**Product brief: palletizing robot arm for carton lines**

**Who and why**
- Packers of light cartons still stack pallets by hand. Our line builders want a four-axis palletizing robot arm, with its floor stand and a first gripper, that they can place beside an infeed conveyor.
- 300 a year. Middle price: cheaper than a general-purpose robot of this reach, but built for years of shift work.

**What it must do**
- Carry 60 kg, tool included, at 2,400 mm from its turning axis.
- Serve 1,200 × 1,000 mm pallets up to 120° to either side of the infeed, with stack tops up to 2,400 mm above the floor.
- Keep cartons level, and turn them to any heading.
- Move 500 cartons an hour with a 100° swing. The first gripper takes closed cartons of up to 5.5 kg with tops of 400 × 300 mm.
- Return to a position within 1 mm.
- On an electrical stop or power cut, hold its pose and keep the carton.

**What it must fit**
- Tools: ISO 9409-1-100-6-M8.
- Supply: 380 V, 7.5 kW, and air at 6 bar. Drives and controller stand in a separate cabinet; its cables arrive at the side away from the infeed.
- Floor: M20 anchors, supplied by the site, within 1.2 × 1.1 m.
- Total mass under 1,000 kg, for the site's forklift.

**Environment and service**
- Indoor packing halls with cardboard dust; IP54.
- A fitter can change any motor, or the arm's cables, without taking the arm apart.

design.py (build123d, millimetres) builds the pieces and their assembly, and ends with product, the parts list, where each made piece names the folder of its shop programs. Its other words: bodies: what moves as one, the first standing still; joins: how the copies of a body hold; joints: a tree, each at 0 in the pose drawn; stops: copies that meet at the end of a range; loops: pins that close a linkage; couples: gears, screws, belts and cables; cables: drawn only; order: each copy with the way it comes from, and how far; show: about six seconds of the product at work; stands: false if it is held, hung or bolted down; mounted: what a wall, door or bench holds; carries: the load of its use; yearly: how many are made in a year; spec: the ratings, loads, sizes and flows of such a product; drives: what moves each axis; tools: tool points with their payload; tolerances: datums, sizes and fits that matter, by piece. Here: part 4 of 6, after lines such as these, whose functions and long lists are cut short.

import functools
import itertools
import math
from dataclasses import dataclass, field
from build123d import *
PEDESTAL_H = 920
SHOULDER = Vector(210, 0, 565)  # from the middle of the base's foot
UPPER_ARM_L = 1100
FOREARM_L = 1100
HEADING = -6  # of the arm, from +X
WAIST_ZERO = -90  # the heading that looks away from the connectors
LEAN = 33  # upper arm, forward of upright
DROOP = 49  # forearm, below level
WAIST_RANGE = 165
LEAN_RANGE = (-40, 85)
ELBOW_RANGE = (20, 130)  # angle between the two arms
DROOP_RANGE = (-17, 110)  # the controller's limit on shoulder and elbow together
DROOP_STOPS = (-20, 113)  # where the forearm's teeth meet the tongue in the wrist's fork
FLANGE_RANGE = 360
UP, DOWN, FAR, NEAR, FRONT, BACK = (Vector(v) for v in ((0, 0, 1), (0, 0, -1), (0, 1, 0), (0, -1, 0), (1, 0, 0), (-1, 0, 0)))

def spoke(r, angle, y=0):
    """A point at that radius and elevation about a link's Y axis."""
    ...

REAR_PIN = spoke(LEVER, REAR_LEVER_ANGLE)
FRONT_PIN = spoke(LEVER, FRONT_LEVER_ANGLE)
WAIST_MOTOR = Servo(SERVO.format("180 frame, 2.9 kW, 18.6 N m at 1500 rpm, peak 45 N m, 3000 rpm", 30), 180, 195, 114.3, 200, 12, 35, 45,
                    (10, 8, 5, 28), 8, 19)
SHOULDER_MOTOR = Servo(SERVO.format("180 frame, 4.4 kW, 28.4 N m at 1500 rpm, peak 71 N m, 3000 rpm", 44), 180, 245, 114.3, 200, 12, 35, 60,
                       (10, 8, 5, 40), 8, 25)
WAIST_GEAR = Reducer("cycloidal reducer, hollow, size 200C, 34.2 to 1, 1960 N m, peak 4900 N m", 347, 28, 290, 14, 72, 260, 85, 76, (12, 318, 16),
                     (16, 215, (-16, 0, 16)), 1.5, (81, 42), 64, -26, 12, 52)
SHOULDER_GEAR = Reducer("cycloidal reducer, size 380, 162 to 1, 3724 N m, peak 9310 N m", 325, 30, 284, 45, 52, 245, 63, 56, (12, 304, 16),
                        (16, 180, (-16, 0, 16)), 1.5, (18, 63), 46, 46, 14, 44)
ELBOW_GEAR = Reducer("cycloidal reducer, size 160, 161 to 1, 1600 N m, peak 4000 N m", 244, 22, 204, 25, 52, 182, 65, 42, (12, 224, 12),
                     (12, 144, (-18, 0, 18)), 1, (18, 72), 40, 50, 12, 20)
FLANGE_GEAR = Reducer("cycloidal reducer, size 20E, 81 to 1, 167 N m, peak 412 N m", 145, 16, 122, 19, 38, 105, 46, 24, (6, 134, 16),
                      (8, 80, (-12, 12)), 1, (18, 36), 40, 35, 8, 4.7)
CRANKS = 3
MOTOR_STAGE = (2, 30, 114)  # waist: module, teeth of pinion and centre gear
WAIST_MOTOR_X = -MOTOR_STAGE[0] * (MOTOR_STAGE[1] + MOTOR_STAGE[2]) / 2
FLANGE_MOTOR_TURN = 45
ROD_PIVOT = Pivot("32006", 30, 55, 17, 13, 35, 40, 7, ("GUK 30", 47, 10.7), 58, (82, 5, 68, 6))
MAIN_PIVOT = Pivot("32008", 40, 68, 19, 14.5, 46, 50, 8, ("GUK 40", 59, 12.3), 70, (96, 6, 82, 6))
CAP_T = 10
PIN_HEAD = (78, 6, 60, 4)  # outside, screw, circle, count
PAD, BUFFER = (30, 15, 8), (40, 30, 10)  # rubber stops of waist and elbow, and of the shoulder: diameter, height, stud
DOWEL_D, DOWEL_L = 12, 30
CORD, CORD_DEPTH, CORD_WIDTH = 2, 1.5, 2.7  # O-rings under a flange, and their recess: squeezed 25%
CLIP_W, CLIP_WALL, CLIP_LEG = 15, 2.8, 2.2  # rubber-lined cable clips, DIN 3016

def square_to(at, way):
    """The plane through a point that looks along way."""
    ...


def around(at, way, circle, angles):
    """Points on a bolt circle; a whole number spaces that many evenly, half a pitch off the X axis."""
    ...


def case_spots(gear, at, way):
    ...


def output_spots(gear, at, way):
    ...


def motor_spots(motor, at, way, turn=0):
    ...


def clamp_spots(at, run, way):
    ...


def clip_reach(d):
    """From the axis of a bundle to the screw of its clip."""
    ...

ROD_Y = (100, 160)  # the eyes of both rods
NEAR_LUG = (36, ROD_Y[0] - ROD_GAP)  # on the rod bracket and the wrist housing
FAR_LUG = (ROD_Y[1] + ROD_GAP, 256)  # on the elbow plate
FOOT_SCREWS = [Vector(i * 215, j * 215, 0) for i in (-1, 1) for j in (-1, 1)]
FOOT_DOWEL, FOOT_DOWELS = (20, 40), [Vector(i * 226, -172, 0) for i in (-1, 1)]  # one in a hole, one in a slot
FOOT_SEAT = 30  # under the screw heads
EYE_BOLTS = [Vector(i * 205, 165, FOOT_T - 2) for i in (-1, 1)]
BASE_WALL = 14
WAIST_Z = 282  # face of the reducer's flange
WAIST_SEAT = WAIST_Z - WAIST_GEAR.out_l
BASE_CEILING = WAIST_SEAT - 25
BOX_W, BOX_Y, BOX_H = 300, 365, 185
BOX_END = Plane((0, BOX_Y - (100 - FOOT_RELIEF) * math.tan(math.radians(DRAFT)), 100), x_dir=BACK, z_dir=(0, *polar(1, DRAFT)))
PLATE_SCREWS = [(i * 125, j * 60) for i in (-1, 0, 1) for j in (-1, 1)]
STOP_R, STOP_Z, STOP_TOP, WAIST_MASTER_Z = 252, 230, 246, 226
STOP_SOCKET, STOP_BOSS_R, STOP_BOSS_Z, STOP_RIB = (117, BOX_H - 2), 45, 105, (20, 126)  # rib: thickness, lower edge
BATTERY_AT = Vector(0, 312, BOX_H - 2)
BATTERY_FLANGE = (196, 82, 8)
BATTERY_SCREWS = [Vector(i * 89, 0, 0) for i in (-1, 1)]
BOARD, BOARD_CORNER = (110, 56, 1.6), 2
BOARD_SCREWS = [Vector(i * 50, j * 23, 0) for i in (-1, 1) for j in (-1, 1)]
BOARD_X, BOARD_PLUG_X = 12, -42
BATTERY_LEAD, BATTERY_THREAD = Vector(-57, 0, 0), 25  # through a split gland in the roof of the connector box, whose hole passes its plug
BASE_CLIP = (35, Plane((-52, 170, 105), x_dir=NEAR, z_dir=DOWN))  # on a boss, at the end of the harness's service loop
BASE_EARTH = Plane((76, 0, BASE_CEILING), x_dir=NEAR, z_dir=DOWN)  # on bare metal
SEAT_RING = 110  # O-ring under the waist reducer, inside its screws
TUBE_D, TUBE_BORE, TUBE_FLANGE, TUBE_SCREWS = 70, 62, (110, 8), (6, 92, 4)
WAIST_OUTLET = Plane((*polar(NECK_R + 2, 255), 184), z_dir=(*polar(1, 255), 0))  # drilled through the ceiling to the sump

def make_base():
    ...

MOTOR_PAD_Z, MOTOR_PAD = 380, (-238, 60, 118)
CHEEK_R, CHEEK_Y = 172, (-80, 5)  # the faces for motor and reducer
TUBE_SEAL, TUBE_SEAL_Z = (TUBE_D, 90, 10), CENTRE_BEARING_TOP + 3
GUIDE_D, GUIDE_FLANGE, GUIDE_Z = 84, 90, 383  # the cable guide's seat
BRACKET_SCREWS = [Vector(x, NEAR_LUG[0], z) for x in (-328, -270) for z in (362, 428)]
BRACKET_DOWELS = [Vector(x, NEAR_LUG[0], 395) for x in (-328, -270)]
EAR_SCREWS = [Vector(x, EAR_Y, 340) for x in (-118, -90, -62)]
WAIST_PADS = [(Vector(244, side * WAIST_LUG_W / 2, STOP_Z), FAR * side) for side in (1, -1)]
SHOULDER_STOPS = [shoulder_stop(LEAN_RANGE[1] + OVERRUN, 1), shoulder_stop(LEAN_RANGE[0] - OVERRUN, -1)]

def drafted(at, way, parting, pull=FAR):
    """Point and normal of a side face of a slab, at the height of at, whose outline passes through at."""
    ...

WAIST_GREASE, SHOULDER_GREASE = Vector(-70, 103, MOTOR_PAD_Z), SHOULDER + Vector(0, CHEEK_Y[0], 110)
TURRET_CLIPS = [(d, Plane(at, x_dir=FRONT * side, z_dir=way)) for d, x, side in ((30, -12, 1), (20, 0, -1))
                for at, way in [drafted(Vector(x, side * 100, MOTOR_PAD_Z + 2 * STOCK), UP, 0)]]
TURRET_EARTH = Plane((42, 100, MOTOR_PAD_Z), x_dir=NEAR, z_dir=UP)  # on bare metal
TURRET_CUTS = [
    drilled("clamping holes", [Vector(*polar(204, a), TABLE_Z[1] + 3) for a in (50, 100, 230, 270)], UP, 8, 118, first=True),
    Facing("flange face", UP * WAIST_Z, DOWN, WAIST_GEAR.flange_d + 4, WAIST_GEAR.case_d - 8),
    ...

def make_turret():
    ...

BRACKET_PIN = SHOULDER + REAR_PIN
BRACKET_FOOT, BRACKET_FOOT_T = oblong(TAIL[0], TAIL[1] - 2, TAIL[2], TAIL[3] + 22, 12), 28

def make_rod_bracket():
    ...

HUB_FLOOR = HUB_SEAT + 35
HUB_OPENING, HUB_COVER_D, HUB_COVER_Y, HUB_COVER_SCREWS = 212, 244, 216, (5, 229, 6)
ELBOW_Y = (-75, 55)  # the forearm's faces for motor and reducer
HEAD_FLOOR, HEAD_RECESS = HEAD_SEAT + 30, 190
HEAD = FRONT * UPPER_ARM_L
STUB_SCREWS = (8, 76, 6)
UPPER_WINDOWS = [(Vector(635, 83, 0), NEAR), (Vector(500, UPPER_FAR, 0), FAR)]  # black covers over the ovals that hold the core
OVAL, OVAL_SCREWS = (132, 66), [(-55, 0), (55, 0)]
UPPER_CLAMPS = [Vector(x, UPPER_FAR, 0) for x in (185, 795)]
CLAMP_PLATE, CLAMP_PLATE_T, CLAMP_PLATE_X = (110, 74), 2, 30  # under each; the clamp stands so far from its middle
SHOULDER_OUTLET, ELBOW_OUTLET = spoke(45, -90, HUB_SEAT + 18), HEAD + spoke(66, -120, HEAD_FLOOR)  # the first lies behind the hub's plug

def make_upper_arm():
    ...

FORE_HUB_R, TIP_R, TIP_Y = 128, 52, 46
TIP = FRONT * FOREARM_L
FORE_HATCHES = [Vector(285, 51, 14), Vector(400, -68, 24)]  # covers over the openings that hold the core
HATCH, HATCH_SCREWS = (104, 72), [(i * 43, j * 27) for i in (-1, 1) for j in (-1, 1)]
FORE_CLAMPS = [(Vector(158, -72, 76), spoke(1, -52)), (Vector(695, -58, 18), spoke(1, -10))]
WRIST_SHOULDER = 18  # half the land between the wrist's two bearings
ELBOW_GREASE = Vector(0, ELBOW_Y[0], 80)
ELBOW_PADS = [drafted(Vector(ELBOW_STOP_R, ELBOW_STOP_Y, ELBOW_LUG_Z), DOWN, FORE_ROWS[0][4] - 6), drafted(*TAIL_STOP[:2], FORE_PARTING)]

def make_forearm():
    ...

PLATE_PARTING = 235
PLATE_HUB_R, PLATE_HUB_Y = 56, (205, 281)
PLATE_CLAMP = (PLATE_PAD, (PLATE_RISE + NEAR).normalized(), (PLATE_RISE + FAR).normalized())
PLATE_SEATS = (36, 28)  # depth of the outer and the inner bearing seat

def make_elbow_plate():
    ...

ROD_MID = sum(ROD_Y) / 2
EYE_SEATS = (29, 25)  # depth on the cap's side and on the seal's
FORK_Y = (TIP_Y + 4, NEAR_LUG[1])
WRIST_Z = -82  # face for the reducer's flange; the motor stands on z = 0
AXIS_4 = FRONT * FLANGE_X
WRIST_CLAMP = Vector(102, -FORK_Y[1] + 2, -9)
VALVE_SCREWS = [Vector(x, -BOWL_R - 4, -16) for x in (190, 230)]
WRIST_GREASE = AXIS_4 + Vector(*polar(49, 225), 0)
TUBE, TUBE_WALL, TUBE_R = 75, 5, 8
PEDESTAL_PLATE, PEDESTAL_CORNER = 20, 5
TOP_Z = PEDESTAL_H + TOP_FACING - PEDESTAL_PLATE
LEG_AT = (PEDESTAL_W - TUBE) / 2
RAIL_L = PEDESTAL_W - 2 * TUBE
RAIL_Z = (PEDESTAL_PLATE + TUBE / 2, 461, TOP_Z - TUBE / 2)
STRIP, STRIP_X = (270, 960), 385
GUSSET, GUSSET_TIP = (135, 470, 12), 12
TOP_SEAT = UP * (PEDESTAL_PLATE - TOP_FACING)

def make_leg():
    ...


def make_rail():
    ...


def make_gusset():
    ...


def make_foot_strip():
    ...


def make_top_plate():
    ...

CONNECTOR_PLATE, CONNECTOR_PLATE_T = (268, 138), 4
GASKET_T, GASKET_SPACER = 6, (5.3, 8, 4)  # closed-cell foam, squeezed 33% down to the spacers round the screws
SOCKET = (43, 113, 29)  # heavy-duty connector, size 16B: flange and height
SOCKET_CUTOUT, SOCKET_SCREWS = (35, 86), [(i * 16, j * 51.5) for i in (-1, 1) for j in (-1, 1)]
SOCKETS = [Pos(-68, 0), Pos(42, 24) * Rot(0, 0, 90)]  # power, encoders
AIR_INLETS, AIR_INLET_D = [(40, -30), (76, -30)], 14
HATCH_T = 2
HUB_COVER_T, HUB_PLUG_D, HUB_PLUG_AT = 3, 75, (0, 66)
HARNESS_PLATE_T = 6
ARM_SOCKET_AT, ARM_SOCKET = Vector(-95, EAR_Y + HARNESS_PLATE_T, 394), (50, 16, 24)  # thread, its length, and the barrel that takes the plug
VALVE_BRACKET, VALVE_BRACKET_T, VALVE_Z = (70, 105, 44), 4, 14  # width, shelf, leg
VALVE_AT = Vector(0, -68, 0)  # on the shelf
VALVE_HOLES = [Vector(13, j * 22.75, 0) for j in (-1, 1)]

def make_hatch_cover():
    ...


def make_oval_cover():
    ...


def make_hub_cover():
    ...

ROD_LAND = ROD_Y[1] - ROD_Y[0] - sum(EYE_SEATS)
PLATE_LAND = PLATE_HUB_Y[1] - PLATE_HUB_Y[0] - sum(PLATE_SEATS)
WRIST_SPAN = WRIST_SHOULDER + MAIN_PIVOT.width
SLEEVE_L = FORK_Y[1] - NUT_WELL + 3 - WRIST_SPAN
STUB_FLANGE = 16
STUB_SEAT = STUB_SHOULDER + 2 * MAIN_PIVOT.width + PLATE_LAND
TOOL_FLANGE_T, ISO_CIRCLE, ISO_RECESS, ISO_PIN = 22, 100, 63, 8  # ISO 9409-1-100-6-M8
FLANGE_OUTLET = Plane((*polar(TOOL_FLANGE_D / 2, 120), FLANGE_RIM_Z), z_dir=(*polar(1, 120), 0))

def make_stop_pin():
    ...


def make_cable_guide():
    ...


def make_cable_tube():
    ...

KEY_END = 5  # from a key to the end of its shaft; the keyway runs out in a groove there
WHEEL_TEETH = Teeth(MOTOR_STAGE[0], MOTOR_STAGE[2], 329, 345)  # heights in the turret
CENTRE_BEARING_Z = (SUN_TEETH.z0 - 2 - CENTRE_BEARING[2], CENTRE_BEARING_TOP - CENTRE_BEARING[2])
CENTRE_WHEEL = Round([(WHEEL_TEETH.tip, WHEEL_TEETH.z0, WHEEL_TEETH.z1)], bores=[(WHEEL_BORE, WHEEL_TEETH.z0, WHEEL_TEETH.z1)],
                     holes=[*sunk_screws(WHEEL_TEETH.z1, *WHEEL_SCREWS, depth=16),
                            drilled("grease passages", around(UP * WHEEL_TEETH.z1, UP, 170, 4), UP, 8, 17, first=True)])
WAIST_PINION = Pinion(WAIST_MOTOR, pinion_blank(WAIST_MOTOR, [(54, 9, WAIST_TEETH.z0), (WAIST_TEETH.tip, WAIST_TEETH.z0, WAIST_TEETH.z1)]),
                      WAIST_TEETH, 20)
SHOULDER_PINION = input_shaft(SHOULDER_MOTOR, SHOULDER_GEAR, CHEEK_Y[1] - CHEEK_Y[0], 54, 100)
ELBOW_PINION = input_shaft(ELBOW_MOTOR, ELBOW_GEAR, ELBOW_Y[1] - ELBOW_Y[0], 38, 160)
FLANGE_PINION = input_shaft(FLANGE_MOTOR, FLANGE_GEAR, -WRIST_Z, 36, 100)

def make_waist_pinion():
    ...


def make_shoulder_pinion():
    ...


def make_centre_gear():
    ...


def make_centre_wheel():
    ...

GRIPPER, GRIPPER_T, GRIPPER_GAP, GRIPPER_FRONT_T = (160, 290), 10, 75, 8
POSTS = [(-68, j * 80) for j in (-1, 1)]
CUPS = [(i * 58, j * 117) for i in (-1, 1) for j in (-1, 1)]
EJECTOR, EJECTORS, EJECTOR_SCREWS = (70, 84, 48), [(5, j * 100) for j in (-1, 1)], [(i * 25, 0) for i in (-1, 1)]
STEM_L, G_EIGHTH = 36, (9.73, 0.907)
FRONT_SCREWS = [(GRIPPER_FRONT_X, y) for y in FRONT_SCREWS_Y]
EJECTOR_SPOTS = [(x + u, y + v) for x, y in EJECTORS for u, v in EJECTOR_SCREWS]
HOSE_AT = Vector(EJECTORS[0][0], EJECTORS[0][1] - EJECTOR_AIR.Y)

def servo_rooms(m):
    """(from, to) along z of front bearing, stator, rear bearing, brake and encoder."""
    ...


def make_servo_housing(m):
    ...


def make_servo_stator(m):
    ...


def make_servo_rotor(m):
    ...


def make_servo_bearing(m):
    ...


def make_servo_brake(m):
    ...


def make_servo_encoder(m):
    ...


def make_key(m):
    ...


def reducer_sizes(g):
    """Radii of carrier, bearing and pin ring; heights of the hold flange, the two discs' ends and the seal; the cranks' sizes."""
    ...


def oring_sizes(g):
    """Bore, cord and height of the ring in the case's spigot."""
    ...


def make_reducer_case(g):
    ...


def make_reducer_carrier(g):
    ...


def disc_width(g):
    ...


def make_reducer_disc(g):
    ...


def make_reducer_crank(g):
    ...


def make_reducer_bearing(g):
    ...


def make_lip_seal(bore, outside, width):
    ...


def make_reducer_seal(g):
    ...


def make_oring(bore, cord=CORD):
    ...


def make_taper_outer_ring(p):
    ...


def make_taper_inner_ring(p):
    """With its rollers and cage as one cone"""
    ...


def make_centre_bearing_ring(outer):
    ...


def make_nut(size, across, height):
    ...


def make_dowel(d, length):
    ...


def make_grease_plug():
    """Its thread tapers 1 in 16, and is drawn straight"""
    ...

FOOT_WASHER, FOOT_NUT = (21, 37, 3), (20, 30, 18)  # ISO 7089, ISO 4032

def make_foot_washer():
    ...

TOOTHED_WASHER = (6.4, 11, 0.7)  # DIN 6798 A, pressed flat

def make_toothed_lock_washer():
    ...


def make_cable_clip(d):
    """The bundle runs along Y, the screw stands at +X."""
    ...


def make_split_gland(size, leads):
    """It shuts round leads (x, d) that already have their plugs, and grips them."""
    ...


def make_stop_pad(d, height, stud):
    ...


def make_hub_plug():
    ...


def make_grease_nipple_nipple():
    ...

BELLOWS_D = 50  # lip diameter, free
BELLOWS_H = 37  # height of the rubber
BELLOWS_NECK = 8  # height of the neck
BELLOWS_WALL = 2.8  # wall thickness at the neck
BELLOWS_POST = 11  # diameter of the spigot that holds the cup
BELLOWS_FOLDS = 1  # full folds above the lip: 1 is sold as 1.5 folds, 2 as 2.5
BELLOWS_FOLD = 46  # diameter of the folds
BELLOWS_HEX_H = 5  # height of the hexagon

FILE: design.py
def make_vacuum_bellows_cup_cup():
    top, r = -BELLOWS_HEX_H, BELLOWS_POST / 2 + BELLOWS_WALL
    pitch = (BELLOWS_H - BELLOWS_NECK) / (BELLOWS_FOLDS + 0.6)
    outside = [(r, top), (r, top - BELLOWS_NECK)]
    for k in range(BELLOWS_FOLDS):  # out to the fold, in to the next waist
        z = top - BELLOWS_NECK - k * pitch
        outside += [(BELLOWS_FOLD / 2, z - 0.45 * pitch), (BELLOWS_FOLD / 2, z - 0.55 * pitch), (r + 0.12 * BELLOWS_D, z - pitch)]
    outside += [(BELLOWS_D / 2, top - BELLOWS_H)]
    with BuildPart() as cup:
        with BuildSketch(Plane.XZ):
            with BuildLine():
                Polyline(*outside, *[(x - BELLOWS_WALL, z) for x, z in reversed(outside)], close=True)
            make_face()
        revolve(axis=Axis.Z)
    return cup.part


EYE_BOLT_D = 16  # thread, major diameter
EYE_BOLT_PITCH = 2  # thread pitch
EYE_BOLT_L = 27  # thread length below the collar
EYE_BOLT_COLLAR = 35  # collar diameter
EYE_BOLT_E = 12  # collar height
EYE_BOLT_OUTER = 63  # ring, outer diameter
EYE_BOLT_INNER = 35  # ring, inner diameter
EYE_BOLT_H = 62  # from the seat to the ring's top

def make_eye_bolt_bolt():
    wire = (EYE_BOLT_OUTER - EYE_BOLT_INNER) / 2
    middle = EYE_BOLT_H - EYE_BOLT_OUTER / 2
    with BuildPart() as bolt:
        Cylinder(EYE_BOLT_D / 2, EYE_BOLT_L, align=(Align.CENTER, Align.CENTER, Align.MAX))
        chamfer(bolt.faces().sort_by(Axis.Z)[0].edges(), EYE_BOLT_PITCH * 0.6)
        # the collar rises as a cone into the ring
        Cylinder(EYE_BOLT_COLLAR / 2, 0.45 * EYE_BOLT_E, align=(Align.CENTER, Align.CENTER, Align.MIN))
        with Locations((0, 0, 0.45 * EYE_BOLT_E)):
            Cone(0.49 * EYE_BOLT_COLLAR, 0.28 * wire, 0.55 * EYE_BOLT_E, align=(Align.CENTER, Align.CENTER, Align.MIN))
        with Locations(Location((0, 0, middle), (90, 0, 0))):
            Torus(EYE_BOLT_OUTER / 2 - wire / 2, wire / 2)
    return bolt.part


RING_TERMINAL_HOLE = 6.4  # hole in the ring
RING_TERMINAL_B = 12  # ring's outer diameter
RING_TERMINAL_T = 1  # ring thickness
RING_TERMINAL_F = 13  # from the stud's axis to the sleeve
RING_TERMINAL_H = 13.5  # sleeve length
RING_TERMINAL_BARREL = 5.6  # barrel's outer diameter; its bore is BARREL - 2 T
RING_TERMINAL_BARRELL = 6.2  # barrel length
RING_TERMINAL_SLEEVE = 6.7  # sleeve diameter before crimping


def make_ring_terminal_terminal():
    with BuildPart() as terminal:
        with BuildSketch():
            Circle(RING_TERMINAL_B / 2)
            with Locations((RING_TERMINAL_F / 2 - 0.1, 0)):
                Rectangle(RING_TERMINAL_F - 0.2, 0.85 * RING_TERMINAL_BARREL)  # the neck, which runs into the barrel
            Circle(RING_TERMINAL_HOLE / 2, mode=Mode.SUBTRACT)
        extrude(amount=RING_TERMINAL_T)
        with BuildSketch(Plane.YZ.offset(RING_TERMINAL_F - 0.8)):
            with Locations((0, RING_TERMINAL_BARREL / 2)):
                Circle(RING_TERMINAL_BARREL / 2)
                Circle(RING_TERMINAL_BARREL / 2 - RING_TERMINAL_T, mode=Mode.SUBTRACT)
        extrude(amount=RING_TERMINAL_BARRELL)
    return terminal.part


def make_ring_terminal_sleeve():
    with BuildPart() as sleeve:
        with BuildSketch(Plane.YZ.offset(RING_TERMINAL_F)):
            with Locations((0, RING_TERMINAL_BARREL / 2)):
                Circle(RING_TERMINAL_SLEEVE / 2)
                Circle(RING_TERMINAL_BARREL / 2 + 0.03, mode=Mode.SUBTRACT)
        extrude(amount=RING_TERMINAL_H)
        fillet(sleeve.edges().filter_by(GeomType.CIRCLE).group_by(Axis.X)[-1].sort_by(SortBy.RADIUS)[-1], 0.2)
    return sleeve.part


# ---------------------------------------------------------------- where the links stand
GROUND = Location()
BASE = Pos(0, 0, PEDESTAL_H)
TURRET = BASE * Rot(0, 0, HEADING)
UPPER = TURRET * Pos(SHOULDER) * Rot(0, LEAN - 90, 0)
ELBOW = TURRET * Pos(SHOULDER + spoke(UPPER_ARM_L, 90 - LEAN))
FORE = ELBOW * Rot(0, DROOP, 0)
WRIST = ELBOW * Pos(spoke(FOREARM_L, -DROOP))
REAR_ROD = TURRET * Pos(BRACKET_PIN) * Rot(0, LEAN - 90, 0)
FRONT_ROD = ELBOW * Pos(FRONT_PIN) * Rot(0, DROOP, 0)
FLANGE = WRIST * Pos(AXIS_4) * Rot(0, 0, -HEADING)
TOOL = FLANGE * Pos(0, 0, WRIST_Z - FLANGE_GEAR.out_l - TOOL_FLANGE_T)
BACK_PLATE = BASE * BOX_END.location
BATTERY_GLAND = BASE * square_to(Vector(BATTERY_AT.X, BATTERY_AT.Y, BOX_H - BASE_WALL) + BATTERY_LEAD, DOWN).location

places, bodies, joins, joints, couples, sizes_of_screws = {}, {}, [], [], [], {}


def on(frame, at, way, turn=0):
    """A place in a link's frame whose Z looks along way."""
    return frame * square_to(Vector(at), way).location * Rot(0, 0, turn)


def point(frame, *at):
    return [round(v, 3) for v in (frame * Pos(*at)).position]


def heading(frame, way=UP):
    return [round(v, 6) for v in (frame * Pos(way)).position - frame.position]


def put(piece, body, *where):
    """Notes copies of a piece, and gives their names."""
    known = places.setdefault(piece, [])
    names = [f"{piece}-{len(known) + k + 1}" for k in range(len(where))]
    known += where
    bodies.setdefault(body, []).extend(names)
    return names


def step(names, frame=GROUND, way=UP, travel=60):
    return {"put": names, "from": heading(frame, way), "travel": travel}


def fit(piece, body, *where, way=UP, travel=60, pressed_in=None):
    """Puts copies that come along their own Z, or against it."""
    names = put(piece, body, *where)
    joins.extend([name, pressed_in, "press"] for name in names if pressed_in)
    return step(names, where[0], way, travel)


def by_way(fitting, *moves):
    """The step of a piece that has several straight moves, from its place outward."""
    return {"put": fitting["put"], "path": [list(move) for move in moves]}


def aside(name, steps, frame, way, travel):
    return [{"group": name, "steps": steps}, step([f"@{name}"], frame, way, travel)]


def screws(size, length, body, frame, spots, way, lift=0, piece="Screw"):
    """Class 12.9, coated with zinc flake."""
    name = f"{piece} M{size}x{length}, thread lock"
    sizes_of_screws[name] = size, length
    return fit(name, body, *[on(frame, Vector(p) + way * lift, way) for p in spots], travel=length + size + 2)


def oring(bore, body, at):
    """at: the face round its recess, with Z looking out of it."""
    return fit(f"O-ring {round(bore)}x{CORD}", body, at * Pos(0, 0, -CORD_DEPTH / 2), travel=12)


def hinge(name, parent, body, at, span=None, **more):
    joints.append({"name": name, "type": "hinge", "on": parent, "moves": body, "at": point(at, 0, 0, 0), "axis": heading(at),
                   **({"range": span} if span else {}), **more})


def reducer(axis, g, case_body, case_at, out_body, out_at, sense):
    """The unit's parts, with its seal and O-ring; sense: how its output turns about its Z against its case when the joint does.

    The discs keep to the axis, without their orbit of a millimetre or so"""
    _, (low, hold, out, _), _, _ = reducer_sizes(g)
    name = f"{axis} reducer"
    parts = put(f"{name} case", case_body, case_at) + put(f"{name} main bearing", case_body, case_at * Pos(0, 0, low), case_at * Pos(0, 0, out + 1))
    parts += put(f"{name} carrier", out_body, out_at)
    case_moves = next(joint["moves"] for joint in joints if joint["name"] == axis.lower()) == case_body
    discs = f"{axis.lower()} discs"
    parts += put(f"{name} rear disc", discs, out_at * Pos(0, 0, hold + 0.2)) + put(f"{name} front disc", discs,
            out_at * Pos(0, 0, out - 0.2 - disc_width(g)))
    # The discs roll in the pin ring and take the carrier with them: this stage bears the joint's torque, the cranks a fortieth of it or less
    hinge(discs, case_body, discs, out_at)
    couples.append({"follows": discs, "drive": axis.lower(), "ratio": sense, "unit": True,
                    "between": [parts[-1], f"{name} case-1" if case_moves else f"{name} carrier-1"]})
    for k in range(CRANKS):
        at = out_at * Rot(0, 0, 360 * k / CRANKS) * Pos(g.crank_r, 0, 0) * Rot(0, 0, 180 + 180 / g.teeth[1])
        crank = f"{axis.lower()} crank {k + 1}"
        parts += put(f"{name} crank", crank, at)
        hinge(crank, out_body, crank, at)
        couples.append({"follows": crank, "drive": discs, "ratio": -g.pins, "between": [parts[-1], f"{name} rear disc-1"], "unit": True})
    return [{"put": parts}, fit(f"{name} seal", case_body, case_at * Pos(0, 0, g.case_l) * Rot(180, 0, 0), way=DOWN, travel=25, pressed_in=parts[0]),
            {"put": put(f"{name} O-ring", case_body, case_at * Pos(0, 0, oring_sizes(g)[2])), "in_place": "opened"}]


def motor(axis, pinion, body, at, rotor_at):
    """The motor with its key and pinion, built aside, pushed in and screwed down."""
    m, name, rotor = pinion.motor, f"{axis} motor", f"{axis.lower()} rotor"
    front, _, rear, _, _ = servo_rooms(m)
    parts = [copy for part in ("housing", "stator", "brake", "encoder") for copy in put(f"{name} {part}", body, at)]
    parts += put(f"{name} bearing", body, at * Pos(0, 0, front[0]), at * Pos(0, 0, rear[0])) + put(f"{name} rotor", rotor, rotor_at)
    hinge(rotor, body, rotor, rotor_at)
    width, height, sunk, length = m.key
    key_at = rotor_at * Plane((m.shaft / 2 - sunk, 0, m.shaft_l - KEY_END - length / 2), x_dir=UP, z_dir=FRONT).location
    steps = [{"put": parts}, fit(f"Key {width}x{height}x{length}", rotor, key_at, travel=12),
             fit(f"{axis} pinion", rotor, rotor_at, travel=m.shaft_l),
             screws(m.tap, pinion.bolt, rotor, rotor_at, [UP * pinion.blank.ends[1]], UP)]
    return [oring(m.pilot, body, at * Rot(180, 0, 0)), *aside(name, steps, at, DOWN, pinion.blank.ends[1] + 30),
            screws(m.screw, {180: 35, 130: 30, 80: 20}[m.frame], body, at, motor_spots(m, Vector(), UP), DOWN, m.flange)]


def nipple(body, frame, at, way):
    return fit("Grease nipple", body, on(frame, at, way), travel=12)


def plug(body, frame, at, way):
    return fit("Grease plug", body, on(frame, at - way * 0.5, way), travel=15)


def stop_pads(pad, body, frame, seats):
    return [fit(f"Stop pad {pad[0]}x{pad[1]}", body, on(frame, *seat), travel=15) for seat in seats]


def bearing_pair(p, eye, outer_body, inner_body, at, land, seals, spacer_name):
    """The steps on the bench, and those on the shaft. A cone behind a seal goes in on the bench, and its cup and the seal keep it on the axis.

    at: the middle of the land between the two seats; seals: the height of the eye's face on each side that has one. Packed with grease."""
    bench, later = [], []
    for side in (-1, 1):
        place = at * Rot(90 - 90 * side, 0, 0) * Pos(0, 0, land / 2)
        if side > 0:
            (bench if side in seals else later).append(fit(spacer_name, inner_body, at * Pos(0, 0, -land / 2), travel=70))
        bench.append(fit(f"Bearing {p.bearing} outer ring", outer_body, place, travel=45, pressed_in=eye))
        (bench if side in seals else later).append(fit(f"Bearing {p.bearing} inner ring", inner_body, place, travel=45))
    return bench + [fit(f"Seal {p.shank}x{p.outside}", outer_body, at * Rot(90 + 90 * side, 0, 0) * Pos(0, 0, -face), way=DOWN, travel=15,
                        pressed_in=eye) for side, face in seals.items()], later


def cap_screws(sizes, body, at):
    size, circle, count = sizes[1:]
    return screws(size, 16, body, at, around(Vector(), UP, circle, count), UP, CAP_T - size - 0.5)


def capped(p, cap_name, nut_body, nut_at, cap_body, cap_at):
    """The nut is drawn solid with a lock-nut socket, M30 at 100 N m and M40 at 150 N m; the spacer alone sets the preload."""
    return [fit(f"Lock nut {p.nut[0]}", nut_body, nut_at, travel=25), fit(cap_name, cap_body, cap_at, travel=12), cap_screws(p.cap, cap_body, cap_at)]


def rod_end(rod, frame, x, way, lug_body, lug_frame, pin_at):
    """The steps on the bench and those on the robot for one eye; way: the side of its cap."""
    pin, lug = ("Short rod pin", NEAR_LUG[0]) if way == FAR else ("Long rod pin", FAR_LUG[1])
    head_at = on(lug_frame, pin_at + FAR * lug, -way)
    pinning = fit(pin, lug_body, head_at, travel=170)
    half = (ROD_Y[1] - ROD_Y[0]) / 2
    cap_at = on(frame, Vector(x, ROD_MID, 0) + way * half, way)
    land_at = cap_at * Pos(0, 0, -EYE_SEATS[0] - ROD_LAND / 2)
    bench, cone = bearing_pair(ROD_PIVOT, f"{rod}-1", rod.lower(), lug_body, land_at, ROD_LAND, {-1: EYE_SEATS[1] + ROD_LAND / 2}, "Rod spacer")
    return bench, [pinning, cap_screws(PIN_HEAD, lug_body, head_at), *cone,
                   *capped(ROD_PIVOT, "Rod cap", lug_body, land_at * Pos(0, 0, ROD_LAND / 2 + ROD_PIVOT.width), rod.lower(), cap_at)]


def rod(name, frame, *ends):
    first = {"put": put(name, name.lower(), frame)}
    (bench_a, robot_a), (bench_b, robot_b) = (rod_end(name, frame, *end) for end in ends)
    return [*aside(name, [first, *bench_a, *bench_b], frame, UP, 150), *robot_a, *robot_b]


def clamp(body, frame, at, run, way, piece="Conduit clamp"):
    place = frame * Plane(at, x_dir=run, z_dir=way).location
    return [fit(piece, body, place, travel=20), screws(6, 25, body, frame, clamp_spots(at, run, way), way, 12)]


def clip(body, frame, d, seat):
    at = frame * seat.location
    return [fit(f"Cable clip {d}", body, at, travel=15), screws(6, 12, body, at, [(clip_reach(d), 0)], UP, CLIP_LEG)]


def earth(body, at):
    lug_at = at * Pos(0, 0, TOOTHED_WASHER[2])
    return [fit("Toothed lock washer", body, at, travel=12),
            step(put("Earth terminal", body, lug_at) + put("Earth terminal sleeve", body, lug_at), at, UP, 12),
            screws(6, 12, body, lug_at, [(0, 0)], UP, RING_TERMINAL_T)]


def weld(names, *others):
    joins.extend([name, other, "weld"] for name in names for other in others)
    return names


# ---------------------------------------------------------------- order of assembly
# The pivot caps and the output faces of shoulder, elbow and flange reducer are bedded in a film of flange sealant, which isn't drawn
def pedestal_steps():
    """MAG fillet welds throughout."""
    strips = put("Foot strip", "ground", Pos(STRIP_X, 0, 0), Rot(0, 0, 180) * Pos(STRIP_X, 0, 0))
    turns = [Rot(0, 0, 90 * k) for k in range(4)]
    legs = put("Leg", "ground", *[turn * Pos(LEG_AT, LEG_AT, PEDESTAL_PLATE) for turn in turns])
    strip_of = [strips[0], strips[1], strips[1], strips[0]]
    steps = [{"put": strips}, step([weld([leg], strip)[0] for leg, strip in zip(legs, strip_of)])]
    for k, turn in enumerate(turns):
        rails = put("Rail", "ground", *[turn * Plane((RAIL_L / 2, LEG_AT, z), x_dir=UP, z_dir=BACK).location * Rot(0, 0, 180) for z in RAIL_Z])
        steps.append(step(weld(rails, legs[k], legs[(k + 1) % 4]), turn, FAR, 320))
    for k, turn in enumerate(turns):
        gussets = put("Gusset", "ground",
                      *[turn * Pos(LEG_AT, LEG_AT, PEDESTAL_PLATE) * Rot(0, 0, a) * Pos(TUBE / 2, GUSSET[2] / 2, 0) * Rot(90, 0, 0) for a in (0, 90)])
        steps.append(step(weld(gussets, legs[k], strip_of[k])))
    top = weld(put("Top plate", "ground", Pos(0, 0, TOP_Z)), *legs, *(f"Rail-{3 * k + 3}" for k in range(4)))
    return [*steps, step(top), fit("Dowel 20x40", "ground", *[BASE * Pos(p + DOWN * FOOT_DOWEL[1] / 2) for p in FOOT_DOWELS], travel=25,
                                   pressed_in=top[0])]


def centre_bearing(z, body, way):
    """It is pressed on the centre gear by its inner ring."""
    at = TURRET * Pos(0, 0, z)
    rings = put("Bearing 6818 outer ring", body, at) + put("Bearing 6818 inner ring", "centre gear", at)
    joins.append([rings[1], "Centre gear-1", "press"])
    return step(rings, GROUND, way, 25)


def waist_steps():
    """The centre gear goes into the reducer in view; the cable tube goes in last, and its bore in the base leads it into the seal."""
    g, (module, small, large) = WAIST_GEAR, MOTOR_STAGE
    case_at, under_plate = on(TURRET, UP * WAIST_Z, DOWN), [on(BASE, p - TOP_SEAT, DOWN) for p in FOOT_SCREWS]
    gear = [{"put": put("Centre gear", "centre gear", BASE)}, fit("Centre wheel", "centre gear", BASE, travel=40),
            screws(5, 20, "centre gear", BASE, CENTRE_WHEEL.holes[0].spots, UP, -5.5),
            centre_bearing(CENTRE_BEARING_Z[0], "ground", DOWN), centre_bearing(CENTRE_BEARING_Z[1], "turret", UP)]
    unit = [*reducer("Waist", g, "turret", case_at, "ground", on(BASE, UP * WAIST_Z, DOWN), 1), *aside("centre gear", gear, GROUND, UP, 60)]
    turret = [{"put": put("Turret", "turret", TURRET)},
              fit("Seal 70x90", "turret", on(TURRET, UP * (TUBE_SEAL_Z + TUBE_SEAL[2]), DOWN), travel=170, pressed_in="Turret-1"),
              fit("Cable guide", "turret", TURRET * Pos(0, 0, GUIDE_Z), travel=20, pressed_in="Turret-1"),
              *stop_pads(PAD, "turret", TURRET, WAIST_PADS), *aside("waist reducer", unit, GROUND, DOWN, 170),
              screws(12, 45, "turret", case_at, case_spots(g, Vector(), UP), UP, g.flange_t)]
    hinge("centre gear", "turret", "centre gear", TURRET * Pos(0, 0, WHEEL_TEETH.z0))
    base = [{"put": put("Base", "ground", BASE)}, oring(SEAT_RING, "ground", BASE * Pos(0, 0, WAIST_SEAT)),
            fit("Stop pin", "ground", BASE * Pos(0, STOP_R, STOP_SOCKET[0]), travel=80, pressed_in="Base-1"),
            plug("ground", BASE, WAIST_OUTLET.origin, WAIST_OUTLET.z_dir),
            fit("Eye bolt", "ground", *[on(BASE, p, UP, math.copysign(45, -p.X)) for p in EYE_BOLTS], travel=35),
            *aside("turret", turret, GROUND, UP, 80), screws(16, 50, "ground", BASE, output_spots(g, UP * BASE_CEILING, DOWN), DOWN),
            oring(TUBE_D, "ground", on(BASE, UP * BASE_CEILING, DOWN)),
            fit("Cable tube", "ground", BASE * Pos(0, 0, BASE_CEILING), way=DOWN, travel=400),
            screws(6, 20, "ground", BASE, around(UP * BASE_CEILING, DOWN, *TUBE_SCREWS[1:]), DOWN, TUBE_FLANGE[1])]
    motor_at = on(TURRET, (WAIST_MOTOR_X, 0, MOTOR_PAD_Z), DOWN)
    mesh = 180 / small + (180 + HEADING) * large / small  # a gap of the pinion takes a tooth of the wheel
    couples.extend([{"follows": "centre gear", "drive": "waist crank 1", "ratio": g.ratio / g.pins,
                     "between": ["Centre gear-1", "Waist reducer crank-1"]},
                    {"follows": "waist rotor", "drive": "centre gear", "ratio": large / small, "between": ["Waist pinion-1", "Centre wheel-1"]}])
    return [*aside("base and turret", base, GROUND, UP, 60), screws(20, 80, "ground", BASE, FOOT_SCREWS, UP, FOOT_SEAT),
            fit("Washer M20", "ground", *under_plate, travel=40),
            fit("Nut M20, thread lock", "ground", *[at * Pos(0, 0, FOOT_WASHER[2]) for at in under_plate], travel=40),
            *earth("turret", TURRET * TURRET_EARTH.location), nipple("turret", TURRET, WAIST_GREASE, UP),
            *motor("Waist", WAIST_PINION, "turret", motor_at * Rot(0, 0, 180), motor_at * Rot(0, 0, -mesh))]


def first_stage(axis, g):
    couples.append({"follows": f"{axis.lower()} rotor", "drive": f"{axis.lower()} crank 1", "ratio": -g.ratio / g.pins,
                    "between": [f"{axis} pinion-1", f"{axis} reducer crank-1"]})


def shoulder_steps():
    g, case_at, cover_at = SHOULDER_GEAR, on(TURRET, SHOULDER + FAR * CHEEK_Y[1], FAR), on(UPPER, FAR * HUB_COVER_Y, FAR)
    first_stage("Shoulder", g)
    steps = [*aside("shoulder reducer", reducer("Shoulder", g, "turret", case_at, "upper arm", on(UPPER, FAR * CHEEK_Y[1], FAR), 1),
                    case_at, UP, 130),
             screws(12, 50, "turret", case_at, case_spots(g, Vector(), UP), UP, g.flange_t),
             *stop_pads(BUFFER, "turret", TURRET, [drafted(at, way, 0) for at, way, _ in SHOULDER_STOPS]),
             step(put("Upper arm", "upper arm", UPPER), UPPER, FAR, 80),
             screws(16, 60, "upper arm", UPPER, output_spots(g, FAR * HUB_FLOOR, FAR), FAR), plug("upper arm", UPPER, SHOULDER_OUTLET, FAR),
             fit("Hub cover", "upper arm", cover_at, travel=20),
             screws(5, 16, "upper arm", cover_at, around(Vector(), UP, *HUB_COVER_SCREWS[1:]), UP, HUB_COVER_T),
             fit("Hub plug", "upper arm", cover_at * Pos(*HUB_PLUG_AT, HUB_COVER_T), travel=25), nipple("turret", TURRET, SHOULDER_GREASE, NEAR),
             *motor("Shoulder", SHOULDER_PINION, "turret", on(TURRET, SHOULDER + FAR * CHEEK_Y[0], FAR, 90), on(UPPER, FAR * CHEEK_Y[0], FAR)),
             fit("Dowel 12x30", "turret", *[on(TURRET, p + NEAR * DOWEL_L / 2, FAR) for p in BRACKET_DOWELS], travel=20, pressed_in="Turret-1"),
             step(put("Rod bracket", "turret", TURRET), TURRET, FAR, 80), screws(12, 50, "turret", TURRET, BRACKET_SCREWS, FAR, BRACKET_FOOT_T)]
    for at, way in UPPER_WINDOWS:
        steps += [fit("Oval cover", "upper arm", on(UPPER, at, way), travel=15),
                  screws(4, 12, "upper arm", on(UPPER, at, way), OVAL_SCREWS, UP, HATCH_T)]
    joins.append(["Hub plug-1", "Hub cover-1", "snap"])
    return steps


def elbow_steps():
    g, case_at, stub_at = ELBOW_GEAR, on(FORE, FAR * ELBOW_Y[1], FAR), on(UPPER, HEAD + FAR * HEAD_FLOOR, FAR)
    first_stage("Elbow", g)
    forearm = [{"put": put("Forearm", "forearm", FORE)}, *aside("elbow reducer",
            reducer("Elbow", g, "forearm", case_at, "upper arm", on(UPPER, HEAD + FAR * ELBOW_Y[1], FAR), -1), case_at, UP, 70),
               screws(12, 50, "forearm", case_at, case_spots(g, Vector(), UP), UP, g.flange_t), *stop_pads(PAD, "forearm", FORE, ELBOW_PADS),
               *bearing_pair(MAIN_PIVOT, "Forearm-1", "forearm", "wrist", on(FORE, TIP, FAR), 2 * WRIST_SHOULDER, {1: TIP_Y, -1: TIP_Y},
                             "Wrist spacer")[0]]
    for at in FORE_HATCHES:
        cover_at = on(FORE, at, FAR if at.Y > 0 else NEAR)
        forearm += [fit("Hatch cover", "forearm", cover_at, travel=15), screws(4, 12, "forearm", cover_at, HATCH_SCREWS, UP, HATCH_T, "Hatch screw")]
    land_at = on(ELBOW, FAR * (PLATE_HUB_Y[0] + PLATE_SEATS[1] + PLATE_LAND / 2), FAR)
    bench, cone = bearing_pair(MAIN_PIVOT, "Elbow plate-1", "elbow plate", "upper arm", land_at, PLATE_LAND, {-1: PLATE_SEATS[1] + PLATE_LAND / 2},
                               "Elbow spacer")
    elbow_plate = [{"put": put("Elbow plate", "elbow plate", ELBOW)}, *bench]
    return [*aside("forearm", forearm, FORE, NEAR, 80), screws(12, 50, "upper arm", UPPER, output_spots(g, HEAD + FAR * HEAD_FLOOR, FAR), FAR),
            nipple("forearm", FORE, ELBOW_GREASE, NEAR), plug("upper arm", UPPER, ELBOW_OUTLET, FAR),
            *motor("Elbow", ELBOW_PINION, "forearm", on(FORE, FAR * ELBOW_Y[0], FAR, -90), on(UPPER, HEAD + FAR * ELBOW_Y[0], FAR)),
            fit("Elbow stub", "upper arm", stub_at), screws(8, 30, "upper arm", stub_at, around(Vector(), UP, *STUB_SCREWS[1:]), UP, STUB_FLANGE),
            *aside("elbow plate", elbow_plate, ELBOW, FAR, 120), *cone,
            *capped(MAIN_PIVOT, "Pivot cap", "upper arm", stub_at * Pos(0, 0, STUB_SEAT), "elbow plate", on(ELBOW, FAR * PLATE_HUB_Y[1], FAR))]


def wrist_steps():
    g, case_at, out_at = FLANGE_GEAR, on(WRIST, AXIS_4 + UP * WRIST_Z, DOWN), on(FLANGE, UP * WRIST_Z, DOWN)
    shaft_at = on(WRIST, FAR * FORK_Y[1], FAR)
    first_stage("Flange", g)
    wrist = [{"put": put("Wrist housing", "wrist", WRIST)},
             *aside("flange reducer", reducer("Flange", g, "wrist", case_at, "flange", out_at, 1), case_at, UP, 50),
             screws(6, 30, "wrist", case_at, case_spots(g, Vector(), UP), UP, g.flange_t),
             fit("Tool flange", "flange", out_at * Pos(0, 0, g.out_l), travel=20),
             screws(8, 25, "flange", out_at, output_spots(g, UP * g.out_l, UP), UP, TOOL_FLANGE_T - 9),
             plug("flange", out_at * Pos(0, 0, g.out_l), FLANGE_OUTLET.origin, FLANGE_OUTLET.z_dir), nipple("wrist", WRIST, WRIST_GREASE, UP),
             *motor("Flange", FLANGE_PINION, "wrist", on(WRIST, AXIS_4, DOWN, FLANGE_MOTOR_TURN), on(FLANGE, Vector(), DOWN))]
    return [*aside("wrist", wrist, WRIST, FRONT, 130), fit("Wrist shaft", "wrist", shaft_at, travel=200),
            cap_screws(MAIN_PIVOT.cap, "wrist", shaft_at),
            fit("Wrist sleeve", "wrist", on(WRIST, NEAR * WRIST_SPAN, NEAR), travel=70),
            *capped(MAIN_PIVOT, "Pivot cap", "wrist", on(WRIST, NEAR * (WRIST_SPAN + SLEEVE_L), NEAR), "wrist", on(WRIST, NEAR * FORK_Y[1], NEAR))]


def rod_steps():
    return [*rod("Rear rod", REAR_ROD, (0, FAR, "turret", TURRET, BRACKET_PIN), (UPPER_ARM_L, NEAR, "elbow plate", ELBOW, REAR_PIN)),
            *rod("Front rod", FRONT_ROD, (0, NEAR, "elbow plate", ELBOW, FRONT_PIN), (FOREARM_L, FAR, "wrist", WRIST, FRONT_PIN))]


CONNECTORS = ("Power", "Encoder")
PLATE_FACE = BACK_PLATE * Pos(0, 0, GASKET_SPACER[2] + CONNECTOR_PLATE_T)
BOARD_AT = BASE * Pos(BATTERY_AT + Vector(BOARD_X, 0, 6))
ON_CLAMP_PLATES = [at + FAR * CLAMP_PLATE_T for at in UPPER_CLAMPS]
SHELF = WRIST * Pos((VALVE_SCREWS[0].X + VALVE_SCREWS[1].X) / 2, VALVE_SCREWS[0].Y, VALVE_Z)


def harness_steps():
    """Two looms, both finished on the bench. The base's goes in by the window and up the cable tube, plugs first, and is clipped and earthed
    from below; the arm's plugs into it at the harness plate, and is laid into holders that open."""
    panel = [{"put": put("Connector plate", "ground", BACK_PLATE * Pos(0, 0, GASKET_SPACER[2]))},
             *[fit(f"{kind} socket", "ground", PLATE_FACE * at, travel=25) for kind, at in zip(CONNECTORS, SOCKETS)],
             screws(4, 8, "ground", PLATE_FACE, [(at * Pos(p)).position for at in SOCKETS for p in SOCKET_SCREWS], UP, 4),
             fit("Air inlet", "ground", *[PLATE_FACE * Pos(p) for p in AIR_INLETS], travel=30),
             fit("Air inlet nut", "ground", *[on(PLATE_FACE, (*p, -CONNECTOR_PLATE_T), DOWN) for p in AIR_INLETS], travel=25)]
    plugs = [fit(f"{kind} plug", "ground", PLATE_FACE * at * Pos(0, 0, SOCKET[2]), travel=20) for kind, at in zip(CONNECTORS, SOCKETS)]
    valve = [{"put": put("Valve bracket", "wrist", SHELF)}, fit("Valve", "wrist", SHELF * Pos(VALVE_AT), travel=20),
             screws(4, 30, "wrist", SHELF, [VALVE_AT + p for p in VALVE_HOLES], UP, 22),
             fit("Nut M4, thread lock", "wrist", *[on(SHELF, VALVE_AT + p + DOWN * VALVE_BRACKET_T, DOWN) for p in VALVE_HOLES], travel=12)]
    # No press fit: the collet of the spare inlet grips its plug
    plugs.append(fit("Air plug", "ground", PLATE_FACE * Pos(*AIR_INLETS[1], 12), travel=25, pressed_in="Air inlet-2"))
    band, band_screw = clip("ground", BASE, *BASE_CLIP)
    return [by_way(fit("Battery gland", "ground", BATTERY_GLAND), DOWN * 50, FAR * 150), fit("Connector gasket", "ground", BACK_PLATE, travel=15),
            fit("Gasket spacer", "ground", *[BACK_PLATE * Pos(p) for p in PLATE_SCREWS], travel=15),
            *aside("connector plate", panel, BACK_PLATE, UP, 40), screws(5, 16, "ground", PLATE_FACE, PLATE_SCREWS, UP), *plugs,
            by_way(band, DOWN * 45, -Vector(BASE_CLIP[1].origin.X, BASE_CLIP[1].origin.Y), DOWN * 160), band_screw,
            *earth("ground", BASE * BASE_EARTH.location),
            fit("Standoff", "ground", *[BOARD_AT * Pos(p + DOWN * 6) for p in BOARD_SCREWS], travel=12),
            fit("Battery board", "ground", BOARD_AT, travel=20), screws(3, 5, "ground", BOARD_AT, BOARD_SCREWS, UP, BOARD[2]),
            fit("Battery gasket", "ground", BASE * Pos(BATTERY_AT), travel=30), fit("Battery box", "ground", BASE * Pos(BATTERY_AT), travel=40),
            screws(5, 16, "ground", BASE, [BATTERY_AT + p for p in BATTERY_SCREWS], UP, BATTERY_FLANGE[2]),
            *[s for d, seat in TURRET_CLIPS for s in clip("turret", TURRET, d, seat)],
            fit("Harness plate", "turret", on(TURRET, FAR * ARM_SOCKET_AT.Y, NEAR), way=DOWN, travel=20),
            screws(8, 20, "turret", TURRET, EAR_SCREWS, FAR, HARNESS_PLATE_T),
            fit("Arm socket", "turret", on(TURRET, ARM_SOCKET_AT, FAR), travel=20),
            fit("Arm socket nut", "turret", on(TURRET, ARM_SOCKET_AT + NEAR * HARNESS_PLATE_T, NEAR), travel=14),
            fit("Arm plug", "turret", on(TURRET, ARM_SOCKET_AT, FAR), travel=25),
            fit("Clamp plate", "upper arm", *[on(UPPER, at, FAR, turn) * Pos(CLAMP_PLATE_X, 0) for at, turn in zip(UPPER_CLAMPS, (0, 180))], travel=15),
            *[s for at in ON_CLAMP_PLATES for s in clamp("upper arm", UPPER, at, FRONT, FAR)], *clamp("elbow plate", ELBOW, *PLATE_CLAMP),
            *clamp("forearm", FORE, *FORE_CLAMPS[0], NEAR, "Conduit tee"), *clamp("forearm", FORE, *FORE_CLAMPS[1], NEAR),
            *clamp("wrist", WRIST, WRIST_CLAMP, FRONT, NEAR, "Conduit end"),
            *aside("valve", valve, WRIST, NEAR, 30), screws(6, 16, "wrist", WRIST, VALVE_SCREWS, NEAR, VALVE_BRACKET_T)]


UNDERSIDE = TOOL * Pos(0, 0, -2 * GRIPPER_T - GRIPPER_GAP)
EJECTOR_AT = [UNDERSIDE * Pos(x, y, GRIPPER_T) * Rot(0, 0, 0 if y > 0 else 180) for x, y in EJECTORS]

def gripper_steps():
    frame = [{"put": put("Gripper top plate", "flange", TOOL * Pos(0, 0, -GRIPPER_T))},
             fit("Centring ring", "flange", TOOL * Pos(0, 0, -5), travel=12),
             fit("Hose gland", "flange", TOOL * Pos(HOSE_AT), travel=15),
             fit("Dowel 8x16", "flange", TOOL * Pos(ISO_CIRCLE / 2, 0, -8), travel=12, pressed_in="Gripper top plate-1"),
             step(put("Gripper front plate", "flange", on(TOOL, (GRIPPER[0] / 2 - GRIPPER_FRONT_T, 0, -GRIPPER_T - GRIPPER_GAP / 2), FRONT)), TOOL,
                  DOWN, 20), screws(4, 20, "flange", TOOL, FRONT_SCREWS, UP),
             fit("Gripper post", "flange", *[UNDERSIDE * Pos(*p, GRIPPER_T) for p in POSTS], way=DOWN, travel=20),
             screws(6, 20, "flange", TOOL, POSTS, UP)]
    cup_at = [UNDERSIDE * Pos(*p, -STEM_L) for p in CUPS]
    cups = [{"put": put("Gripper bottom plate", "flange", UNDERSIDE)},
            fit("Cup stem", "flange", *[UNDERSIDE * Pos(p) for p in CUPS], way=DOWN, travel=30),
            fit("Nut M10, thread lock", "flange", *[UNDERSIDE * Pos(*p, GRIPPER_T) for p in CUPS], travel=20),
            *[step(put("Hose fitting", "flange", at) + put("Hose fitting collar", "flange", at), TOOL, UP, 10)
              for at in [UNDERSIDE * Pos(*p, 24) for p in CUPS]],
            *[step(put("Vacuum cup fitting", "flange", at) + put("Vacuum cup", "flange", at), TOOL, DOWN, 15) for at in cup_at],
            fit("Ejector", "flange", *EJECTOR_AT, travel=20),
            screws(4, 20, "flange", UNDERSIDE, EJECTOR_SPOTS, DOWN)]
    frame += [*aside("cup plate", cups, TOOL, DOWN, 80), screws(4, 20, "flange", UNDERSIDE, FRONT_SCREWS, DOWN),
              screws(6, 20, "flange", UNDERSIDE, POSTS, DOWN)]
    return [*aside("gripper", frame, TOOL, DOWN, 30), screws(8, 20, "flange", TOOL, around(DOWN * GRIPPER_T, DOWN, ISO_CIRCLE, 6), DOWN)]


FOLD = 90 + LEAN - DROOP  # angle between the two arms, as drawn
hinge("waist", "ground", "turret", TURRET * Pos(0, 0, WAIST_Z), [WAIST_ZERO - HEADING + side * WAIST_RANGE for side in (-1, 1)])
# The controller keeps the forearm's droop within DROOP_RANGE, and the stops in the wrist's fork end it at DROOP_STOPS. At the one the front
# parallelogram is 17 degrees from flat; at the other the front rod clears the upper arm's head by 25 mm, and the forearm the flange motor.
# Each range here is that of its axis alone
hinge("shoulder", "turret", "upper arm", on(UPPER, FAR * CHEEK_Y[1], FAR), [lean - LEAN for lean in LEAN_RANGE],
      after={"elbow": DROOP_RANGE[0] - (DROOP + LEAN_RANGE[0] - LEAN)})
hinge("elbow", "upper arm", "forearm", on(FORE, FAR * ELBOW_Y[1], FAR), [FOLD - angle for angle in ELBOW_RANGE[::-1]])
hinge("plate pivot", "upper arm", "elbow plate", on(ELBOW, FAR * PLATE_PARTING, FAR))
hinge("rear rod pivot", "turret", "rear rod", on(REAR_ROD, FAR * ROD_MID, FAR))
hinge("wrist pivot", "forearm", "wrist", on(WRIST, Vector(), FAR), [DROOP - droop for droop in DROOP_STOPS[::-1]])
hinge("front rod pivot", "elbow plate", "front rod", on(FRONT_ROD, FAR * ROD_MID, FAR))
# The gripper's hose and lead are 780 mm long and more between their grips; a full turn round the flange takes 600
hinge("flange", "wrist", "flange", on(FLANGE, UP * WRIST_Z, DOWN), [-FLANGE_RANGE, FLANGE_RANGE])
order = [*pedestal_steps(), *waist_steps(), *shoulder_steps(), *elbow_steps(), *wrist_steps(), *rod_steps(), *harness_steps(), *gripper_steps()]


def placed(piece, part):
    return [at * part for at in places[piece]]


if __name__ == "__main__":
    assembly = Compound(children=[
        *placed("Foot strip", make_foot_strip()),  # Foot strip
        *placed("Leg", make_leg()),  # Leg
        *placed("Rail", make_rail()),  # Rail
        *placed("Gusset", make_gusset()),  # Gusset
        *placed("Top plate", make_top_plate()),  # Top plate
        *placed("Dowel 20x40", make_dowel(*FOOT_DOWEL)),  # Dowel 20x40
        *placed("Waist reducer case", make_reducer_case(WAIST_GEAR)),  # Waist reducer case
        *placed("Waist reducer main bearing", make_reducer_bearing(WAIST_GEAR)),  # Waist reducer main bearing
        *placed("Waist reducer carrier", make_reducer_carrier(WAIST_GEAR)),  # Waist reducer carrier
        *placed("Waist reducer rear disc", make_reducer_disc(WAIST_GEAR)),  # Waist reducer rear disc
        *placed("Waist reducer front disc", make_reducer_disc(WAIST_GEAR)),  # Waist reducer front disc
        *placed("Waist reducer crank", make_reducer_crank(WAIST_GEAR)),  # Waist reducer crank
        *placed("Waist reducer seal", make_reducer_seal(WAIST_GEAR)),  # Waist reducer seal
        *placed("Waist reducer O-ring", make_oring(*oring_sizes(WAIST_GEAR)[:2])),  # Waist reducer O-ring
        *placed("Bearing 6818 outer ring", make_centre_bearing_ring(outer=True)),  # Bearing 6818 outer ring
        *placed("Bearing 6818 inner ring", make_centre_bearing_ring(outer=False)),  # Bearing 6818 inner ring
        *placed("Centre gear", make_centre_gear()),  # Centre gear
        *placed("Centre wheel", make_centre_wheel()),  # Centre wheel
        *placed("Turret", make_turret()),  # Turret
        *placed("Seal 70x90", make_lip_seal(*TUBE_SEAL)),  # Seal 70x90
        *placed("Base", make_base()),  # Base
        *placed("O-ring 110x2", make_oring(110)),  # O-ring 110x2
        *placed("O-ring 70x2", make_oring(70)),  # O-ring 70x2
        *placed("Cable tube", make_cable_tube()),  # Cable tube
        *placed("Toothed lock washer", make_toothed_lock_washer()),  # Toothed lock washer
        *placed("Earth terminal", make_ring_terminal_terminal()),  # Earth terminal
        *placed("Earth terminal sleeve", make_ring_terminal_sleeve()),  # Earth terminal sleeve
        *placed("Battery gland", make_split_gland(BATTERY_THREAD, [(0, 4)])),  # Battery gland
        *placed("Cable clip 35", make_cable_clip(35)),  # Cable clip 35
        *placed("Stop pin", make_stop_pin()),  # Stop pin
        *placed("Stop pad 30x15", make_stop_pad(*PAD)),  # Stop pad 30x15
        *placed("Stop pad 40x30", make_stop_pad(*BUFFER)),  # Stop pad 40x30
        *placed("Eye bolt", make_eye_bolt_bolt()),  # Eye bolt
        *placed("Washer M20", make_foot_washer()),  # Washer M20
        *placed("Nut M20, thread lock", make_nut(*FOOT_NUT)),  # Nut M20, thread lock
        *placed("Cable guide", make_cable_guide()),  # Cable guide
        *placed("Grease nipple", make_grease_nipple_nipple()),  # Grease nipple
        *placed("Grease plug", make_grease_plug()),  # Grease plug
        *placed("Waist motor housing", make_servo_housing(WAIST_MOTOR)),  # Waist motor housing
        *placed("Waist motor stator", make_servo_stator(WAIST_MOTOR)),  # Waist motor stator
        *placed("Waist motor brake", make_servo_brake(WAIST_MOTOR)),  # Waist motor brake
        *placed("Waist motor encoder", make_servo_encoder(WAIST_MOTOR)),  # Waist motor encoder
        *placed("Waist motor bearing", make_servo_bearing(WAIST_MOTOR)),  # Waist motor bearing
        *placed("Waist motor rotor", make_servo_rotor(WAIST_MOTOR)),  # Waist motor rotor
        *placed("Key 10x8x40", make_key(SHOULDER_MOTOR)),  # Key 10x8x40
        *placed("Waist pinion", make_waist_pinion()),  # Waist pinion
        *placed("Key 10x8x28", make_key(WAIST_MOTOR)),  # Key 10x8x28
        *placed("O-ring 114x2", make_oring(114)),  # O-ring 114x2
        *placed("Shoulder reducer case", make_reducer_case(SHOULDER_GEAR)),  # Shoulder reducer case
        *placed("Shoulder reducer main bearing", make_reducer_bearing(SHOULDER_GEAR)),  # Shoulder reducer main bearing
        *placed("Shoulder reducer carrier", make_reducer_carrier(SHOULDER_GEAR)),  # Shoulder reducer carrier
        *placed("Shoulder reducer rear disc", make_reducer_disc(SHOULDER_GEAR)),  # Shoulder reducer rear disc
        *placed("Shoulder reducer front disc", make_reducer_disc(SHOULDER_GEAR)),  # Shoulder reducer front disc
        *placed("Shoulder reducer crank", make_reducer_crank(SHOULDER_GEAR)),  # Shoulder reducer crank
        *placed("Shoulder reducer seal", make_reducer_seal(SHOULDER_GEAR)),  # Shoulder reducer seal
        *placed("Shoulder reducer O-ring", make_oring(*oring_sizes(SHOULDER_GEAR)[:2])),  # Shoulder reducer O-ring
        *placed("Upper arm", make_upper_arm()),  # Upper arm
        *placed("Hub cover", make_hub_cover()),  # Hub cover
        *placed("Hub plug", make_hub_plug()),  # Hub plug
        *placed("Shoulder motor housing", make_servo_housing(SHOULDER_MOTOR)),  # Shoulder motor housing
        *placed("Shoulder motor stator", make_servo_stator(SHOULDER_MOTOR)),  # Shoulder motor stator
        *placed("Shoulder motor brake", make_servo_brake(SHOULDER_MOTOR)),  # Shoulder motor brake
        *placed("Shoulder motor encoder", make_servo_encoder(SHOULDER_MOTOR)),  # Shoulder motor encoder
        *placed("Shoulder motor bearing", make_servo_bearing(SHOULDER_MOTOR)),  # Shoulder motor bearing
        *placed("Shoulder motor rotor", make_servo_rotor(SHOULDER_MOTOR)),  # Shoulder motor rotor
        *placed("Shoulder pinion", make_shoulder_pinion()),  # Shoulder pinion
        *placed("Dowel 12x30", make_dowel(DOWEL_D, DOWEL_L)),  # Dowel 12x30
        *placed("Rod bracket", make_rod_bracket()),  # Rod bracket
        *placed("Oval cover", make_oval_cover()),  # Oval cover
        *placed("Forearm", make_forearm()),  # Forearm
        *placed("Elbow reducer case", make_reducer_case(ELBOW_GEAR)),  # Elbow reducer case
        *placed("Elbow reducer main bearing", make_reducer_bearing(ELBOW_GEAR)),  # Elbow reducer main bearing
        *placed("Elbow reducer carrier", make_reducer_carrier(ELBOW_GEAR)),  # Elbow reducer carrier
        *placed("Elbow reducer rear disc", make_reducer_disc(ELBOW_GEAR)),  # Elbow reducer rear disc
        *placed("Elbow reducer front disc", make_reducer_disc(ELBOW_GEAR)),  # Elbow reducer front disc
        *placed("Elbow reducer crank", make_reducer_crank(ELBOW_GEAR)),  # Elbow reducer crank
        *placed("Elbow reducer seal", make_reducer_seal(ELBOW_GEAR)),  # Elbow reducer seal
        *placed("Elbow reducer O-ring", make_oring(*oring_sizes(ELBOW_GEAR)[:2])),  # Elbow reducer O-ring
        *placed("Bearing 32008 outer ring", make_taper_outer_ring(MAIN_PIVOT)),  # Bearing 32008 outer ring
        *placed("Bearing 32008 inner ring", make_taper_inner_ring(MAIN_PIVOT)),  # Bearing 32008 inner ring
        *placed("Seal 50x68", make_lip_seal(MAIN_PIVOT.shank, MAIN_PIVOT.outside, MAIN_PIVOT.seal_w)),  # Seal 50x68
        *placed("Hatch cover", make_hatch_cover()),  # Hatch cover
        *placed("Elbow plate", make_elbow_plate()),  # Elbow plate
